Subject: Folding multi-tool for cyclists

Hello,

We supply bags and pumps to bicycle shops, and our customers keep asking for a folding multi-tool to carry on rides. We expect to sell 50,000 a year.

It has to turn socket cap screws from M4 to M10, so we need 3, 4, 5, 6 and 8 mm hexagons to ISO 2936. It also needs a flat screwdriver blade, 0.8 x 4 mm to ISO 2380. The rider must be able to use every one of them in line with the handle, for spinning a screw, and square to it, for the last hard turn.

Folded and complete, it must fit a 90 x 32 x 25 mm pocket in our saddle bag and weigh no more than 110 g.

People lean on these tools. We want no lasting bend at 2.5 N m on the 3 mm hexagon, 5 N m on the 4 mm, 8 N m on the 5 mm, 12 N m on the 6 and 8 mm, and 1.5 N m on the screwdriver.

A tool should open with a finger, at no more than 10 N at its tip, and then stay at whatever angle it is left. Nothing may shake loose in the bag on rough ground. When the joints wear, the owner should be able to tighten them at home with ordinary tools.

It will be rained on, get muddy and be handled with sweaty hands. It mustn't rust in normal use.

We are aiming for 6 euros a piece, assembled, before packaging. How you make it and who supplies the parts is up to you.

Regards,
Purchasing, cycling accessories

## Design

**Six functions in a 32 mm pocket**

I size for about a quarter more torque than asked: 3, 6 and 10 N m on the 3, 4 and 5 mm hexagons, 15 N m on the 6 and 8 mm, and 2 N m on the blade. The worst case is a key square to the handle with the hand pushing on the handle's far end. About 65 mm from the key's shank, 15 N m takes 230 N. That push bends the handle across its flat and tries to tip the key on its pivot.

All the tools on one pivot would be simplest. Four keys and a screwdriver add up to 22.3 mm; with a 6 mm handle, outer washers of 1.5 and 2 mm and five 0.6 mm inner ones that is 34.8 mm before any screw head, and the pocket is 32 mm wide. So I use two pivots, 58 mm apart, with tools folding from both ends.

The tools could lie between two side plates. That would be slimmer, about 24 mm, but it needs two plates and a separate spacer or stop. The pocket has room for the other layout, a central bar with tools on both faces, where one piece carries both pivots and the stops. With 6 euros to spend, I take the single bar.

A swinging 8 mm key would weigh about 32 g and push the total to some 124 g. A slip-on adapter for the 6 mm key weighs about 9 g, so the 8 mm hexagon becomes an adapter.

The 6 mm key and the screwdriver go on end A, on opposite faces. On end B the 5 mm key has one face, and the 3 and 4 mm keys share the other, the 3 mm inside. Tools of end B fold above the line between the pivots and those of end A below it, so their tips overlap along the bar without meeting.

**The spine**

The bar is 74 x 16 x 6 mm. Its section modulus is 16 x 6²/6 = 96 mm³, or about 93 with the draft and rounded edges taken off, so 15 N m gives about 160 MPa. At end B's hole only 9.6 mm of the height is left, and 10 N m gives about 185 MPa, with the rounded edges and the hole's chamfers taken off, if the whole moment gets that far. Aluminium 6061-T6 yields at about 240 MPa. Common die-casting alloys yield near 150 MPa, which leaves nothing in hand, so a casting is out. Steel would make the 21 g spine 60 g and break the mass limit.

Each face carries a stop lug reaching 8 mm out. Milling bar plus lugs from solid would turn most of the metal into chips, so at 50,000 a year I drop forge it, parted in the middle plane, with the lugs along the stroke, 3 degrees of draft and filleted roots. It is then aged to T6, drilled, broached and anodised black.

Every shank leaves its eye at a tangent with its inner edge 3.55 mm from the pivot line, whatever its thickness. Lugs that stand 3.4 mm either side of that line at their roots therefore stop all the tools nearly parallel to the spine. The far lug is 1.8 mm thinner below, where the adapter's sleeve lies. An 8 mm round ear on the upper rim at end A carries a third lug, 5 mm out, for the screwdriver.

Under the 6 mm key stands a 2 mm boss. Without it the 10 mm sleeve would fold into the spine; with it there is 0.6 mm between them. It also makes both stacks 23.2 mm long, so one barrel nut serves both ends.

**Pivots that hold any angle**

A rivet is cheaper than a screw, but the owner couldn't tighten it. I use a barrel nut through the whole stack and a screw from the other side. The eyes turn on the barrel, 6.9 mm across, never on a thread. Two flats key the barrel in the spine and every washer on the barrel, so a swinging tool neither turns the screw nor drags its neighbour, beyond a little play. The barrel ends 1.1 mm short of the screw's head, so the head clamps the washer. A nylon patch keeps the setting.

A bought disc spring, 14 x 7.2 x 0.35 mm, sits under the barrel's head. The screw is run in until the spring is flat and eased a tenth of a turn, 0.05 mm, which leaves about 120 N. With an assumed friction coefficient of 0.15 on both faces of an eye, at about 5.5 mm radius, that gives 2 x 0.15 x 120 x 5.5 = 200 N mm, or 5 to 6 N at a tip. As the spring is nearly flat, a loaded eye can tip only slightly before the heads hold the stack solidly.

I estimate that 15 N m on the 6 mm key puts 1.3 kN and 6.1 N m of bending into the bolt. An M5 x 0.5 thread has a 4.39 mm core, which gives about 820 MPa if all of it reaches the screw. Class 10.9 steel yields at 940 MPa. The coarse M5 x 0.8, with its 4.02 mm core, would see about 1060 MPa at the same 15 N m and yield. Screw and barrel are cold headed from 23MnB4, with the same domed head, and hardened to 36 HRC.

The outer washers are 1.5 mm thick because the eyes press outside the 10 mm heads; those under the screws are 2 mm, to leave room for tightening. The inner ones lie flat on the spine or between two eyes and are only squeezed, so I make them 0.6 mm. All are blanked from hard stainless strip with the same hole.

**Tools from bent wire**

A forged or machined eye on each tool would eat into the 6 euros. Instead I curl the eye from the shank's own wire: drawn hexagon for the keys, 4.5 mm round rod for the screwdriver. The flats of the hexagon face the washers. The 6 mm wire stretches by about half at the outside of its bend, so the curling is done soft. All eyes have a 7.1 mm bore.

The steel is 42CrMo4 at 52 HRC. The 3 mm key is the most stressed shank: 3 N m gives 615 MPa of shear, and with the bending of the push about 1250 MPa equivalent, against a yield near 1500. The screwdriver's blade is milled before hardening. All get 0.012 mm of nickel and are baked against hydrogen. The hexagons are made 0.04 mm under size to leave room for it.

The adapter is cold forged with both hexagons, and a groove is turned inside its mouth. A split ring of 0.6 mm spring wire sits there and drops onto a 15 degree ramp in the 6 mm key's corners, which draws the adapter home. The key is 37.5 mm long; with the adapter on it reaches 49 mm and clears the 4 mm key's eye by 0.6 mm.

**Building it from one side**

Both barrels stand head down in a fixture. Springs, outer washers, far-side keys and their washers drop on, then the spine, then the near-side washers and tools, the last outer washers and the screws. The adapter, with its ring already in, is pushed on last.

**Against the brief**

- Sizes: met on the four keys, provided the wire is drawn 0.025 to 0.055 mm under size; plated, they are then 0.001 to 0.031 mm under nominal, where ISO 2936 allows 0.040 mm on the 3 mm key and more on the others. The adapter's hexagon is 7.98 mm plated, and how closely the forging holds that is to be tested. The plated blade is nominally 0.82 x 3.98 mm, also to be checked on samples.
- In line and square: met for the keys. Each key swings through at least 270 degrees with the others folded, and the screwdriver through 180. Square, the screwdriver is still open: it reaches the angle, but a push moves it, as told below.
- Pocket: met as drawn, at 77.7 x 28.6 x 23.4 mm with the adapter on, against 90 x 32 x 25 mm.
- Mass: met. Spine 21 g, tools and adapter 55 g, pivots 25 g: about 101 g, and 102 g plated, against 110 g. I had aimed at 91 g.
- Torque: to be tested, for every tool. Of the parts I worked out, the screw has the least margin, about 1.14 at 15 N m.
- Opening force: to be tested; 5 to 6 N calculated.
- Staying put: met. The 6 mm key and adapter weigh on their pivot with about 5 N mm, a fortieth of the friction.
- Nothing shaking loose: to be tested. I estimate 9 N to pull the adapter off.
- Tightening: met, with a separate 3 mm key. Over a 1.5 mm washer the screw's head could follow 0.6 mm of wear before it lands on the barrel, but hardly any if the stack comes out at its shortest. Over the 2 mm one it can follow 0.6 + 0.5 = 1.1 mm, or about 0.5 mm on the shortest stack, for 0.5 mm more width and about a gram. The tool's own keys can't reach its screws.
- Rust: to be tested. One layer of nickel wants oil if the tool is kept wet. The brief doesn't count on oiling, so if unoiled samples rust, the plated parts need a second layer of nickel, and their hexagons, blade and threads more room for it.
- Cost: not costed; parts and assembly must be priced against the 6 euros before release. Curled eyes, one barrel, one head shape and assembly from one side serve it.

Simple pivots have one weakness that I can't leave on the screwdriver: nothing but friction holds a tool open. With no stop, an end push of about 200/5.8 = 34.5 N would fold the screwdriver unless a thumb backed it, and could catch the hand. The push always turns it onward past in line, so the spine's third lug stops it there, about 1.5 degrees on; it swings 180 degrees instead of 270, still enough for in line and square. Leaning on the blade with 300 N presses the lug with about (300 x 5.8 - 200)/9.2 = 167 N, some 50 MPa at its root. Square to the handle no lug backs the screwdriver: there an end push of 34.5 N still swings it toward in line, unless a thumb holds it. It needs a releasable catch at square, which isn't in the model yet, or the buyer's agreement to the thumb, which I have still to ask for. I also want to inspect the 0.6 mm washers on the first samples after the torque test.

The third lug and the thicker washers still hold up the release, until I have leaned hard on the blade of a sample and retightened the shortest stack. So do the price and the screwdriver's hold at square.

design.py (build123d, millimetres) builds the pieces and their assembly, and ends with product, the parts list, where each made piece names the folder of its shop programs. Its other words: bodies: what moves as one, the first standing still; joins: how the copies of a body hold; joints: a tree, each at 0 in the pose drawn; holds_by: the pair that keeps a setting, or hand, or load; flexible: thin and springy; stops: copies that meet at the end of a range; order: each copy with the way it comes from, and how far; show: about six seconds of the product at work; stands: false if it is held, hung or bolted down; comes_out: pulls right out; yearly: how many are made in a year; spec: the ratings, loads, sizes and flows of such a product; tolerances: datums, sizes and fits that matter, by piece.

FILE: design.py
"""Folding bicycle multi-tool: five tools on two friction pivots, at the ends of a forged spine."""
import math

from build123d import *


# Spine
PIVOT_SPAN = 58
SPINE_H, SPINE_T = 16, 6
PIVOT_HOLE, PIVOT_FLATS, HOLE_CHAMFER = 7, 6.4, 0.2  # broached with two flats, which keep the barrel from turning
PILOT_D = 6.3  # drilled for the broach
BOSS_D, BOSS_EDGE_R = 14.2, 0.4  # under the 6 mm key: it keeps the adapter's sleeve off the spine and lengthens the barrel's seat
DRAFT = 3  # the rim leans from its middle, for the forging dies
EDGE_R = 0.7
LUG_W, LUG_H, LUG_OUT = 9, 6.8, 8  # width and height at the root, and reach from the face
LUG_FLANK_R, LUG_SUNK, LUG_ROOT_R = 6, 0.3, 1.2
LUG_BEVEL, LUG_TIP_R = 1, 0.5  # along the flanks' edges, and round the eight-sided tip
LUG_RELIEF = 1.8  # under the far lug, where the adapter's sleeve lies when folded
BLADE_LUG_D, BLADE_LUG_AT, BLADE_LUG_Z, BLADE_LUG_OUT = 8, 5.5, 8.15, 5  # on the rim, outward of end A's pivot: it stops the screwdriver in line

# Tools
NICKEL_T, UNDERSIZE = 0.012, 0.04  # working faces are made this much under size, and so are in tolerance once plated
KEY_LENGTH = {3: 38, 4: 35.5, 5: 37, 6: 37.5}  # size across flats to ISO 2936: length from pivot to tip
KEY_TAIL = {3: 3, 4: 3, 5: 5, 6: 3}
KEY_CURL = 235
KEY_CHAMFER = 0.08  # share of the size across flats; the wire's corners are drawn sharp
NOTCH_D, NOTCH_AT, NOTCH_RAMP = 6.1, 8.4, 15  # in the 6 mm key's corners: the grip ring rests on its ramp and draws the adapter home
ROD_D, DRIVER_LENGTH = 4.5, 36
BLADE_T, BLADE_W, BLADE_HOLLOW_R = 0.8, 4 - UNDERSIZE, 10
DRIVER_CURL, DRIVER_TAIL = 215, 8.5  # the tail stops short of the shank
EYE_BORE = 7.1  # the 6 mm key can't be curled much tighter, and all eyes run on one size of barrel

# Adapter
SLEEVE_D, SLEEVE_LENGTH, SLEEVE_EDGE_R = 10, 12.5, 0.4
BIT_AF, BIT_LENGTH = 8 - UNDERSIZE, 8  # 8 mm hexagon to ISO 2936
SOCKET_AF, SOCKET_DEPTH = 6.1, 9  # takes a 6 mm key to ISO 2936
MOUTH_D, MOUTH_FLARE, MOUTH_LEAD = 7.3, 8.2, 0.8  # its cone closes the grip ring on the way in
GROOVE_D, GROOVE_W, GROOVE_AT = 8.3, 0.8, 1.2  # its inner wall is the mouth's floor, and backs the ring while the key goes in
RING_WIRE, RING_ARC = 0.6, 330
RING_BORE = 6.45  # free: it still presses when it has dropped into the key's notch

# Pivots
WASHER_D, WASHER_T, OUTER_WASHER_T = 14, 0.6, 1.5
SCREW_WASHER_T = 2  # under the screw's head, which needs room to follow the wear
WASHER_EDGE = 0.2  # the rim's radius, as a share of the thickness
WASHER_BORE = 7.1  # with the spine's two flats, so that no tool drags its neighbour or the screw
HEAD_D, HEAD_RIM, HEAD_H, HEAD_EDGE_R = 10, 1.3, 2.4, 0.3
DRIVE_AF, DRIVE_DEPTH = 3.08, 1.6  # takes a 3 mm key to ISO 2936
BARREL_PLAY, BARREL_CHAMFER = 0.1, 0.2
NOSE_GAP = 1.1  # the barrel ends inside the last washer, this far short of the screw's head, so that the screw clamps
THREAD_D, THREAD_PITCH = 5, 0.5  # M5 x 0.5 to ISO 261, whose thick core bears the bending of a tipped eye
TAP_DEPTH, DRILL_DEPTH = 8, 13.5
TAP_MOUTH, TAP_MOUTH_DEPTH = 5.2, 0.7  # clears the run-out of the screw's thread
SCREW_LENGTH, SCREW_ROOT_R = 7.5, 0.3
SPRING_D, SPRING_BORE, SPRING_T, SPRING_FREE = 14, 7.2, 0.35, 0.8  # disc spring DIN 2093 C
SPRING_SQUEEZE = 0.4  # screwed flat, then eased a tenth of a turn: it clamps with 120 N and leaves an eye little room to tip

FACE = SPINE_T / 2
SPRING_FITTED = SPRING_FREE - SPRING_SQUEEZE
TAP_DRILL = THREAD_D - THREAD_PITCH
BARREL_D, BARREL_FLATS = PIVOT_HOLE - BARREL_PLAY, PIVOT_FLATS - BARREL_PLAY
MOUTH_DEPTH, RING_AT = GROOVE_AT + GROOVE_W, GROOVE_AT + RING_WIRE / 2
WIRE_AF = {af: af - UNDERSIZE for af in KEY_LENGTH}
STANDING = (Align.CENTER, Align.CENTER, Align.MIN)
HANGING = (Align.CENTER, Align.CENTER, Align.MAX)


def corners(af):
    """A hexagon's size across corners."""
    return af / math.cos(math.radians(30))


# Centre-line radii of the eyes and of the grip ring
KEY_R = {af: (EYE_BORE + corners(wire)) / 2 for af, wire in WIRE_AF.items()}
DRIVER_R = (EYE_BORE + ROD_D) / 2
RING_R = (RING_BORE + RING_WIRE) / 2

# The stacks, along y. The boss makes both as long, so that one barrel serves either end
END_A, END_B = -PIVOT_SPAN / 2, PIVOT_SPAN / 2
STACK = OUTER_WASHER_T + SCREW_WASHER_T + 3 * WASHER_T + SPINE_T + WIRE_AF[3] + WIRE_AF[4] + WIRE_AF[5]
BOSS_H = STACK - (OUTER_WASHER_T + SCREW_WASHER_T + 2 * WASHER_T + SPINE_T + ROD_D + WIRE_AF[6])
BARREL_LENGTH = SPRING_FITTED + STACK - NOSE_GAP


def two_flats(diameter, flats):
    """The section of the barrel, and of the holes that it is keyed in."""
    with BuildSketch() as section:
        Circle(diameter / 2)
        Rectangle(2 * diameter, flats, mode=Mode.INTERSECT)
    return section.sketch


def stop_lug(relief=0):
    """Points along +y. Its curved flanks start just inside the spine; relief thins it from below."""
    base, tip = FACE - LUG_SUNK, FACE + LUG_OUT
    with BuildPart() as lug:
        with BuildSketch():
            Rectangle(2 * SPINE_H, base, align=(Align.CENTER, Align.MIN))
            with Locations((0, base)):
                Trapezoid(LUG_W, tip - base, 90 - DRAFT, align=(Align.CENTER, Align.MIN))
            fillet(vertices().group_by(Axis.Y)[1].sort_by(Axis.X)[1:-1], LUG_FLANK_R)
        extrude(amount=LUG_H, both=True)
        for z, way in ((LUG_H / 2, 1), (relief - LUG_H / 2, -1)):  # the two stop faces, with draft
            split(bisect_by=Plane((0, FACE, z), z_dir=(0, math.tan(math.radians(DRAFT)), way)), keep=Keep.BOTTOM)
        chamfer(edges().filter_by(Axis.Z, reverse=True).filter_by_position(Axis.Y, base - 0.1, tip - 0.1), LUG_BEVEL)
        fillet(faces().sort_by(Axis.Y)[-1].edges(), LUG_TIP_R)
    return lug.part


def blade_lug():
    """A round ear on the rim, and a lug toward the screwdriver, whose shank comes up against its flat underside."""
    web = FACE - LUG_SUNK
    with BuildPart() as lug:
        with BuildSketch(Plane.XZ), Locations((END_A - BLADE_LUG_AT, SPINE_H / 2)):
            Circle(BLADE_LUG_D / 2)
        extrude(amount=FACE + BLADE_LUG_OUT, taper=DRAFT)
        mirror(about=Plane.XZ)
        with BuildSketch(Plane.YZ.offset(-PIVOT_SPAN)):  # the section, open toward the tip; its underside has draft
            Polygon((web, 0), (web, SPINE_H), (-SPINE_H, SPINE_H),
                    (-SPINE_H, BLADE_LUG_Z + (SPINE_H - web) * math.tan(math.radians(DRAFT))),
                    (-web, BLADE_LUG_Z), (-web, 0), align=None)
            fillet(vertices().group_by(Axis.Y)[1], LUG_ROOT_R)
        extrude(amount=PIVOT_SPAN, mode=Mode.INTERSECT)
        fillet(faces().sort_by(Axis.Y)[0].edges(), LUG_TIP_R)
    return lug.part


def spine_forging():
    """Parted at y = 0."""
    lugs = [Rot(0, 0, 180) * stop_lug(), stop_lug(LUG_RELIEF)]
    blade_stop = blade_lug()
    with BuildPart() as forging:
        with BuildSketch(Plane.XZ):
            SlotCenterToCenter(PIVOT_SPAN, SPINE_H)
        extrude(amount=FACE, taper=DRAFT)
        fillet(faces().sort_by(Axis.Y)[0].edges(), EDGE_R)
        mirror(about=Plane.XZ)
        add(lugs)
        fillet([edge for side in faces().filter_by(Plane.XZ) for root in side.inner_wires() for edge in root.edges()], LUG_ROOT_R)
        with BuildSketch(Plane((END_A, FACE, 0), z_dir=(0, 1, 0))):
            Circle(BOSS_D / 2)
        extrude(amount=BOSS_H, taper=DRAFT)
        fillet(faces(Select.LAST).sort_by(Axis.Y)[-1].edges(), BOSS_EDGE_R)
        add(blade_stop)
    return forging.part


def make_spine():
    forging, hole = spine_forging(), two_flats(PIVOT_HOLE, PIVOT_FLATS)
    with BuildPart() as spine:
        add(forging)
        for x, far in ((END_A, FACE + BOSS_H), (END_B, FACE)):
            with Locations(Plane((x, far, 0), z_dir=(0, 1, 0)), Plane((x, -FACE, 0), z_dir=(0, -1, 0))):
                CounterSinkHole(PILOT_D / 2, PIVOT_HOLE / 2 + HOLE_CHAMFER, counter_sink_angle=90)
        with BuildSketch(Plane.XZ), GridLocations(PIVOT_SPAN, 0, 2, 1):
            add(hole)
        extrude(amount=SPINE_T, both=True, mode=Mode.SUBTRACT)
    return spine.part


def curled_wire(section, length, radius, curl, tail):
    """A shank along +x that runs at a tangent into an eye round the y axis, and ends in a short tail."""
    with BuildPart() as wire:
        with BuildLine(Plane.XZ):
            Line((length, -radius), (0, -radius))
            eye = CenterArc((0, 0), radius, -90, -curl)
            Line(eye @ 1, eye @ 1 + tail * (eye % 1))
        with BuildSketch(Plane((length, 0, -radius), x_dir=(0, 0, 1), z_dir=(1, 0, 0))):
            add(section)
        sweep()
    return wire.part


def tip_profile(af):
    """A 45 degree chamfer on a hexagon that ends at z = 0, as (r, z)."""
    size, corner = KEY_CHAMFER * af, corners(af) / 2
    return [(corner, -size), (corner - size, 0)]


def notch_profile():
    """Steep toward the eye and shallow toward the tip of the 6 mm key, which lies at z = 0, as (r, z)."""
    corner = corners(6) / 2
    depth = corner - NOTCH_D / 2
    return [(corner, -NOTCH_AT - depth), (NOTCH_D / 2, -NOTCH_AT), (corner, depth / math.tan(math.radians(NOTCH_RAMP)) - NOTCH_AT)]


def outside(profile):
    """The ring that lies outside a profile about the z axis."""
    (first, low), (last, high) = profile[0], profile[-1]
    with BuildPart() as ring:
        with BuildSketch(Plane.XZ):
            Polygon(*profile, (last + 1, high), (first + 1, low), align=None)
        revolve(axis=Axis.Z)
    return ring.part


# What is ground off each key's corners
KEY_CUTS = {af: [tip_profile(af)] + ([notch_profile()] if af == 6 else []) for af in KEY_LENGTH}


def hex_key(af):
    wire = curled_wire(RegularPolygon(corners(WIRE_AF[af]) / 2, 6), KEY_LENGTH[af], KEY_R[af], KEY_CURL, KEY_TAIL[af])
    cuts = [Pos(KEY_LENGTH[af], 0, -KEY_R[af]) * Rot(0, 90, 0) * outside(profile) for profile in KEY_CUTS[af]]
    with BuildPart() as key:
        add(wire)
        add(cuts, mode=Mode.SUBTRACT)
    return key.part


def make_hex_key_3():
    return hex_key(3)


def make_hex_key_4():
    return hex_key(4)


def make_hex_key_5():
    return hex_key(5)


def make_hex_key_6():
    return hex_key(6)


def make_screwdriver():
    """The blade's faces and sides are hollow, and parallel at its tip."""
    wire = curled_wire(Circle(ROD_D / 2), DRIVER_LENGTH, DRIVER_R, DRIVER_CURL, DRIVER_TAIL)
    with BuildPart() as driver:
        add(wire)
        for across, size in (((0, 1, 0), BLADE_T), ((0, 0, 1), BLADE_W)):
            with BuildSketch(Plane((DRIVER_LENGTH, 0, -DRIVER_R), x_dir=(1, 0, 0), z_dir=across)):
                with GridLocations(0, size + 2 * BLADE_HOLLOW_R, 1, 2):
                    Circle(BLADE_HOLLOW_R)
            extrude(amount=ROD_D, both=True, mode=Mode.SUBTRACT)
    return driver.part


def make_adapter():
    """Along z, with the socket's mouth at z = 0."""
    bevel = Pos(0, 0, SLEEVE_LENGTH + BIT_LENGTH) * outside(tip_profile(BIT_AF))
    with BuildPart() as adapter:
        Cylinder(SLEEVE_D / 2, SLEEVE_LENGTH, align=STANDING)
        fillet(edges().filter_by(GeomType.CIRCLE), SLEEVE_EDGE_R)
        with BuildSketch(Plane.XY.offset(SLEEVE_LENGTH / 2)):
            RegularPolygon(corners(BIT_AF) / 2, 6)
        extrude(amount=SLEEVE_LENGTH / 2 + BIT_LENGTH)
        add(bevel, mode=Mode.SUBTRACT)
        with BuildSketch():
            RegularPolygon(corners(SOCKET_AF) / 2, 6)
        extrude(amount=SOCKET_DEPTH, mode=Mode.SUBTRACT)
        Cylinder(MOUTH_D / 2, MOUTH_DEPTH, align=STANDING, mode=Mode.SUBTRACT)
        Cone(MOUTH_FLARE / 2, MOUTH_D / 2, MOUTH_LEAD, align=STANDING, mode=Mode.SUBTRACT)
        with Locations((0, 0, GROOVE_AT)):
            Cylinder(GROOVE_D / 2, GROOVE_W, align=STANDING, mode=Mode.SUBTRACT)
    return adapter.part


def make_grip_ring():
    """At its free size: it presses on the key's corners."""
    with BuildPart() as ring:
        with BuildSketch(Plane.XZ), Locations((RING_R, 0)):
            Circle(RING_WIRE / 2)
        revolve(axis=Axis.Z, revolution_arc=RING_ARC)
    return ring.part


def keyed_washer(thickness):
    hole = two_flats(WASHER_BORE, PIVOT_FLATS)
    with BuildPart() as washer:
        Cylinder(WASHER_D / 2, thickness)
        fillet(edges().filter_by(GeomType.CIRCLE), WASHER_EDGE * thickness)
        with BuildSketch():
            add(hole)
        extrude(amount=thickness, both=True, mode=Mode.SUBTRACT)
    return washer.part


def make_washer():
    return keyed_washer(WASHER_T)


def make_outer_washer():
    return keyed_washer(OUTER_WASHER_T)


def make_screw_washer():
    return keyed_washer(SCREW_WASHER_T)


def domed_head():
    """Bears on z = 0."""
    with BuildPart() as head:
        with BuildSketch(Plane.XZ):
            with BuildLine():
                Polyline((0, HEAD_H), (0, 0), (HEAD_D / 2, 0), (HEAD_D / 2, HEAD_RIM))
                TangentArc((0, HEAD_H), (HEAD_D / 2, HEAD_RIM), tangent=(1, 0))
            make_face()
            fillet(vertices().group_by(Axis.X)[-1], HEAD_EDGE_R)
        revolve(axis=Axis.Z)
        with BuildSketch(Plane.XY.offset(HEAD_H)):
            RegularPolygon(corners(DRIVE_AF) / 2, 6)
        extrude(amount=-DRIVE_DEPTH, mode=Mode.SUBTRACT)
    return head.part


def make_pivot_screw():
    head = domed_head()
    with BuildPart() as screw:
        Cylinder(THREAD_D / 2, SCREW_LENGTH, align=HANGING)
        chamfer(edges().sort_by(Axis.Z)[0], THREAD_PITCH / 2)
        add(head)
        fillet(edges().filter_by_position(Axis.Z, 0, 0).sort_by(SortBy.LENGTH)[0], SCREW_ROOT_R)
    return screw.part


def make_barrel_nut():
    head = domed_head()
    with BuildPart() as barrel:
        Cylinder(BARREL_D / 2, BARREL_LENGTH, align=HANGING)
        chamfer(edges().sort_by(Axis.Z)[0], BARREL_CHAMFER)
        Box(HEAD_D, BARREL_FLATS, BARREL_LENGTH, align=HANGING, mode=Mode.INTERSECT)
        add(head)
        with Locations(Plane((0, 0, -BARREL_LENGTH), z_dir=(0, 0, -1))):
            CounterBoreHole(THREAD_D / 2, TAP_MOUTH / 2, TAP_MOUTH_DEPTH, TAP_DEPTH)
            Hole(TAP_DRILL / 2, DRILL_DEPTH)
    return barrel.part


def make_disc_spring():
    with BuildPart() as disc:
        with BuildSketch(Plane.XZ):
            Polygon((SPRING_D / 2, 0), (SPRING_D / 2, SPRING_T), (SPRING_BORE / 2, SPRING_FITTED),
                    (SPRING_BORE / 2, SPRING_FITTED - SPRING_T), align=None)
        revolve(axis=Axis.Z)
    return disc.part


# Where each layer's middle lies along its pivot
PIVOT_Z = 50
DRIVER_Y = -FACE - WASHER_T - ROD_D / 2
KEY_Y = {3: FACE + WASHER_T + WIRE_AF[3] / 2, 4: FACE + 2 * WASHER_T + WIRE_AF[3] + WIRE_AF[4] / 2,
         5: -FACE - WASHER_T - WIRE_AF[5] / 2, 6: FACE + BOSS_H + WASHER_T + WIRE_AF[6] / 2}
NEAR = {END_A: DRIVER_Y - ROD_D / 2 - SCREW_WASHER_T, END_B: KEY_Y[5] - WIRE_AF[5] / 2 - SCREW_WASHER_T}  # the stacks' outer faces
FAR = {x: y + STACK for x, y in NEAR.items()}
WASHERS = [(END_A, FACE + BOSS_H + WASHER_T / 2), (END_B, FACE + WASHER_T / 2), (END_B, KEY_Y[3] + (WIRE_AF[3] + WASHER_T) / 2),
           *[(x, -FACE - WASHER_T / 2) for x in NEAR]]
OUTER_WASHERS = [(x, y - OUTER_WASHER_T / 2) for x, y in FAR.items()]
SCREW_WASHERS = [(x, y + SCREW_WASHER_T / 2) for x, y in NEAR.items()]

# Each tool: its pivot, its layer, and three angles from the spine: folded on a lug, fanned out, and swung right round to the lug (the screwdriver only to its own, in line)
TOOLS = {"Hex key 3 mm": (END_B, KEY_Y[3], -0.4, 55, 340.2),
         "Hex key 4 mm": (END_B, KEY_Y[4], -0.8, 79.5, 338.8),
         "Hex key 5 mm": (END_B, KEY_Y[5], -0.5, 35, 331.3),
         "Hex key 6 mm": (END_A, KEY_Y[6], -1.1, 71, 329.4),
         "Screwdriver": (END_A, DRIVER_Y, -0.5, 98, 181.5)}
SWUNG = {name: Pos(x, y, PIVOT_Z) * Rot(0, fanned + (180 if x == END_B else 0), 0) for name, (x, y, _, fanned, _) in TOOLS.items()}
ON_KEY = SWUNG["Hex key 6 mm"] * Pos(KEY_LENGTH[6] - SOCKET_DEPTH, 0, -KEY_R[6]) * Rot(0, 90, 0)


def on_pivot(x, y, way=1):
    return Pos(x, y, PIVOT_Z) * Rot(-90 * way, 0, 0)


if __name__ == "__main__":
    washer, outer_washer, screw_washer = make_washer(), make_outer_washer(), make_screw_washer()
    screw, barrel, spring = make_pivot_screw(), make_barrel_nut(), make_disc_spring()
    assembly = Compound(children=[
        Pos(0, 0, PIVOT_Z) * make_spine(),  # Spine-1
        SWUNG["Hex key 3 mm"] * make_hex_key_3(),  # Hex key 3 mm-1
        SWUNG["Hex key 4 mm"] * make_hex_key_4(),  # Hex key 4 mm-1
        SWUNG["Hex key 5 mm"] * make_hex_key_5(),  # Hex key 5 mm-1
        SWUNG["Hex key 6 mm"] * make_hex_key_6(),  # Hex key 6 mm-1
        SWUNG["Screwdriver"] * make_screwdriver(),  # Screwdriver-1
        ON_KEY * make_adapter(),  # Adapter-1
        ON_KEY * Pos(0, 0, RING_AT) * Rot(0, 0, 45) * make_grip_ring(),  # Grip ring-1
        *[on_pivot(x, y) * washer for x, y in WASHERS],  # Washer
        *[on_pivot(x, y) * outer_washer for x, y in OUTER_WASHERS],  # Outer washer
        *[on_pivot(x, y) * screw_washer for x, y in SCREW_WASHERS],  # Screw washer
        *[on_pivot(x, y, -1) * screw for x, y in NEAR.items()],  # Pivot screw, thread lock
        *[on_pivot(x, y) * spring for x, y in FAR.items()],  # Disc spring
        *[on_pivot(x, y + SPRING_FITTED) * barrel for x, y in FAR.items()],  # Barrel nut
    ])

TOOL_STEEL = "alloy steel 42CrMo4"
BOLT_STEEL, SPRING_STEEL, NICKEL = "bolt steel 23MnB4", "stainless spring steel 301", "nickel"
# Each tool's rated torque in N m, the arm that carries it, and its reach and offset from the pivot. The adapter bears what its key does
RATED = {**{f"Hex key {af} mm": (torque, f"Hex key {af} mm", KEY_LENGTH[af], KEY_R[af]) for af, torque in {3: 3, 4: 6, 5: 10, 6: 15}.items()},
         "Adapter": (15, "Hex key 6 mm", KEY_LENGTH[6] - SOCKET_DEPTH + SLEEVE_LENGTH + BIT_LENGTH, KEY_R[6]),
         "Screwdriver": (2, "Screwdriver", DRIVER_LENGTH, DRIVER_R)}
THREAD = {"d": THREAD_D, "pitch": THREAD_PITCH}
ALONG_KEY = Plane(ON_KEY).z_dir
FOLDED = {name: folded - fanned for name, (_, _, folded, fanned, _) in TOOLS.items()}
ROUND = {name: back - fanned for name, (_, _, _, fanned, back) in TOOLS.items()}
RUBS_ON = {"Hex key 3 mm": "Washer-2", "Hex key 4 mm": "Outer washer-2", "Hex key 5 mm": "Screw washer-2",
           "Hex key 6 mm": "Outer washer-1", "Screwdriver": "Screw washer-1"}
LAYERS = [["Disc spring-1", "Disc spring-2"], ["Outer washer-1", "Outer washer-2"], ["Hex key 6 mm-1", "Hex key 4 mm-1"], ["Washer-3"],
          ["Hex key 3 mm-1"], ["Washer-1", "Washer-2"], ["Spine-1"], ["Washer-4", "Washer-5"], ["Screwdriver-1", "Hex key 5 mm-1"],
          ["Screw washer-1", "Screw washer-2"], ["Pivot screw, thread lock-1", "Pivot screw, thread lock-2"]]


def swing(name, angle):
    """The joint value at which a tool stands at this angle from the spine."""
    return {name: angle - TOOLS[name][3]}


product = {
    "name": "Folding bicycle multi-tool",
    "yearly": 50000,

    "pieces": {
        # The anodising is dyed black
        "Spine": {"folder": "spine", "material": "aluminium 6061-T6", "finish": "black anodised"},
        **{f"Hex key {af} mm": {"folder": f"hex_key_{af}", "material": TOOL_STEEL, "finish": NICKEL} for af in KEY_LENGTH},
        "Screwdriver": {"folder": "screwdriver", "material": TOOL_STEEL, "finish": NICKEL},
        "Adapter": {"folder": "adapter", "material": TOOL_STEEL, "finish": NICKEL},
        # Stress relieved after coiling
        "Grip ring": {"folder": "grip_ring", "material": SPRING_STEEL, "finish": "stainless steel", "flexible": True},
        "Washer": {"folder": "washer", "material": SPRING_STEEL, "finish": "stainless steel"},
        "Outer washer": {"folder": "outer_washer", "material": SPRING_STEEL, "finish": "stainless steel"},
        "Screw washer": {"folder": "screw_washer", "material": SPRING_STEEL, "finish": "stainless steel"},
        # The thread lock is a nylon patch to DIN 267-28, which still grips after the screw is reset; it isn't drawn
        "Pivot screw, thread lock": {"folder": "pivot_screw", "material": BOLT_STEEL, "finish": NICKEL,
                                     "threads": [{**THREAD, "male": True, "from": [0, 0, -SCREW_LENGTH], "to": [0, 0, -SCREW_ROOT_R - THREAD_PITCH]}]},
        "Barrel nut": {"folder": "barrel_nut", "material": BOLT_STEEL, "finish": NICKEL,
                       "threads": [{**THREAD, "male": False, "from": [0, 0, TAP_MOUTH_DEPTH - BARREL_LENGTH], "to": [0, 0, TAP_DEPTH - BARREL_LENGTH]}]},
        "Disc spring": {"bought": "disc spring DIN 2093 C, 14 x 7.2 x 0.35, stainless, 120 N", "material": SPRING_STEEL,
                        "finish": "stainless steel", "grams": 0.3, "flexible": True},
    },
    # The barrels are keyed in the spine, and every washer on its barrel
    "bodies": {"handle": ["Spine-1"], **{name: [f"{name}-1"] for name in TOOLS}, "Adapter": ["Adapter-1", "Grip ring-1"]},
    "joins": [["Grip ring-1", "Adapter-1", "snap"]],
    "joints": [
        # Ranges hold with the other tools fanned out. With those folded, each key swings 270 degrees at least; without its adapter
        # the 6 mm key folds 3 degrees further. Each eye rubs on the washers at both its faces, of which one is named
        *[{"name": name, "type": "hinge", "on": "handle", "moves": name, "at": [x, y, PIVOT_Z], "axis": [0, 1, 0],
           "range": [FOLDED[name], ROUND[name]], "holds_by": [RUBS_ON[name], f"{name}-1"]} for name, (x, y, *_) in TOOLS.items()],
        {"name": "Adapter", "type": "slide", "on": "Hex key 6 mm", "moves": "Adapter", "at": ON_KEY.position, "axis": ALONG_KEY,
         "range": [0, SOCKET_DEPTH + 3], "comes_out": True, "holds_by": ["Grip ring-1", "Hex key 6 mm-1"]},
    ],
    "stops": [
        *[{"joint": name, "at": FOLDED[name], "between": ["Adapter-1" if name == "Hex key 6 mm" else f"{name}-1", "Spine-1"]} for name in TOOLS],
        *[{"joint": name, "at": ROUND[name], "between": [f"{name}-1", "Spine-1"]} for name in TOOLS],
        {"joint": "Adapter", "at": 0, "between": ["Adapter-1", "Hex key 6 mm-1"]},
    ],

    "order": [
        {"group": "adapter", "steps": [{"put": ["Adapter-1"]}, {"put": ["Grip ring-1"], "from": -ALONG_KEY, "travel": 5}]},
        {"put": ["Barrel nut-1", "Barrel nut-2"]},  # head down in a fixture; all else drops onto them from one side
        *[{"put": layer, "from": [0, -1, 0], "travel": 35} for layer in LAYERS],
        {"put": ["@adapter"], "from": ALONG_KEY, "travel": 15},
    ],
    "show": [
        {"move": FOLDED, "seconds": 1.3},
        {"move": swing("Hex key 5 mm", 180), "seconds": 0.9},
        {"move": {**FOLDED, **swing("Hex key 6 mm", 90)}, "seconds": 1},
        {"move": {"Adapter": SOCKET_DEPTH + 3}, "seconds": 0.7},
        {"move": {"Adapter": 0}, "seconds": 0.6},
        {"move": {**FOLDED, **swing("Screwdriver", 180)}, "seconds": 1},
        {"move": {name: 0 for name in TOOLS}, "seconds": 1},
    ],
    "stands": False,  # held in the hand
    "tolerances": {"Spine": {"general": "ISO 2768-cL", "datums": [[PIVOT_SPAN / 3, FACE, 0], [END_A, 0, 0], [END_B, 0, 0]],
                             "features": [*[{"at": [x + PIVOT_HOLE / 2, 0, 0], "size": "H9"} for x in (END_A, END_B)],
                                          {"at": [PIVOT_SPAN / 3, -FACE, 0], "place": 0.35},
                                          {"at": [END_A, FACE + BOSS_H, HEAD_D / 2], "place": 0.35}]},
                   "Barrel nut": {"datums": [[0, (HEAD_D + BARREL_D) / 4, 0], [BARREL_D / 2, 0, -BARREL_LENGTH / 2]],
                                  "features": [{"at": [(TAP_MOUTH + BARREL_D) / 4, 0, -BARREL_LENGTH], "place": 0.15}]},
                   "Adapter": {"general": "ISO 2768-mK", "datums": [[0, 0, SOCKET_DEPTH], [SLEEVE_D / 2, 0, SLEEVE_LENGTH / 2]],
                               "features": [{"at": [GROOVE_D / 2, 0, RING_AT], "size": "H11"}, {"at": [MOUTH_D / 2, 0, GROOVE_AT - 0.2], "size": "H11"}]}},
    "spec": {"grams": 101, "use": "bicycle, outdoor",  # the mass as drawn; 91 was aimed at
             # A key is twisted about its shank; here a side push at its tip gives the pivot the same tipping moment
             "loads": [{"on": f"{name}-1", "newtons": round(1000 * torque / reach), "way": [0, 1, 0], "at": (SWUNG[arm] * Pos(reach, 0, -offset)).position}
                       for name, (torque, arm, reach, offset) in RATED.items()]},
}
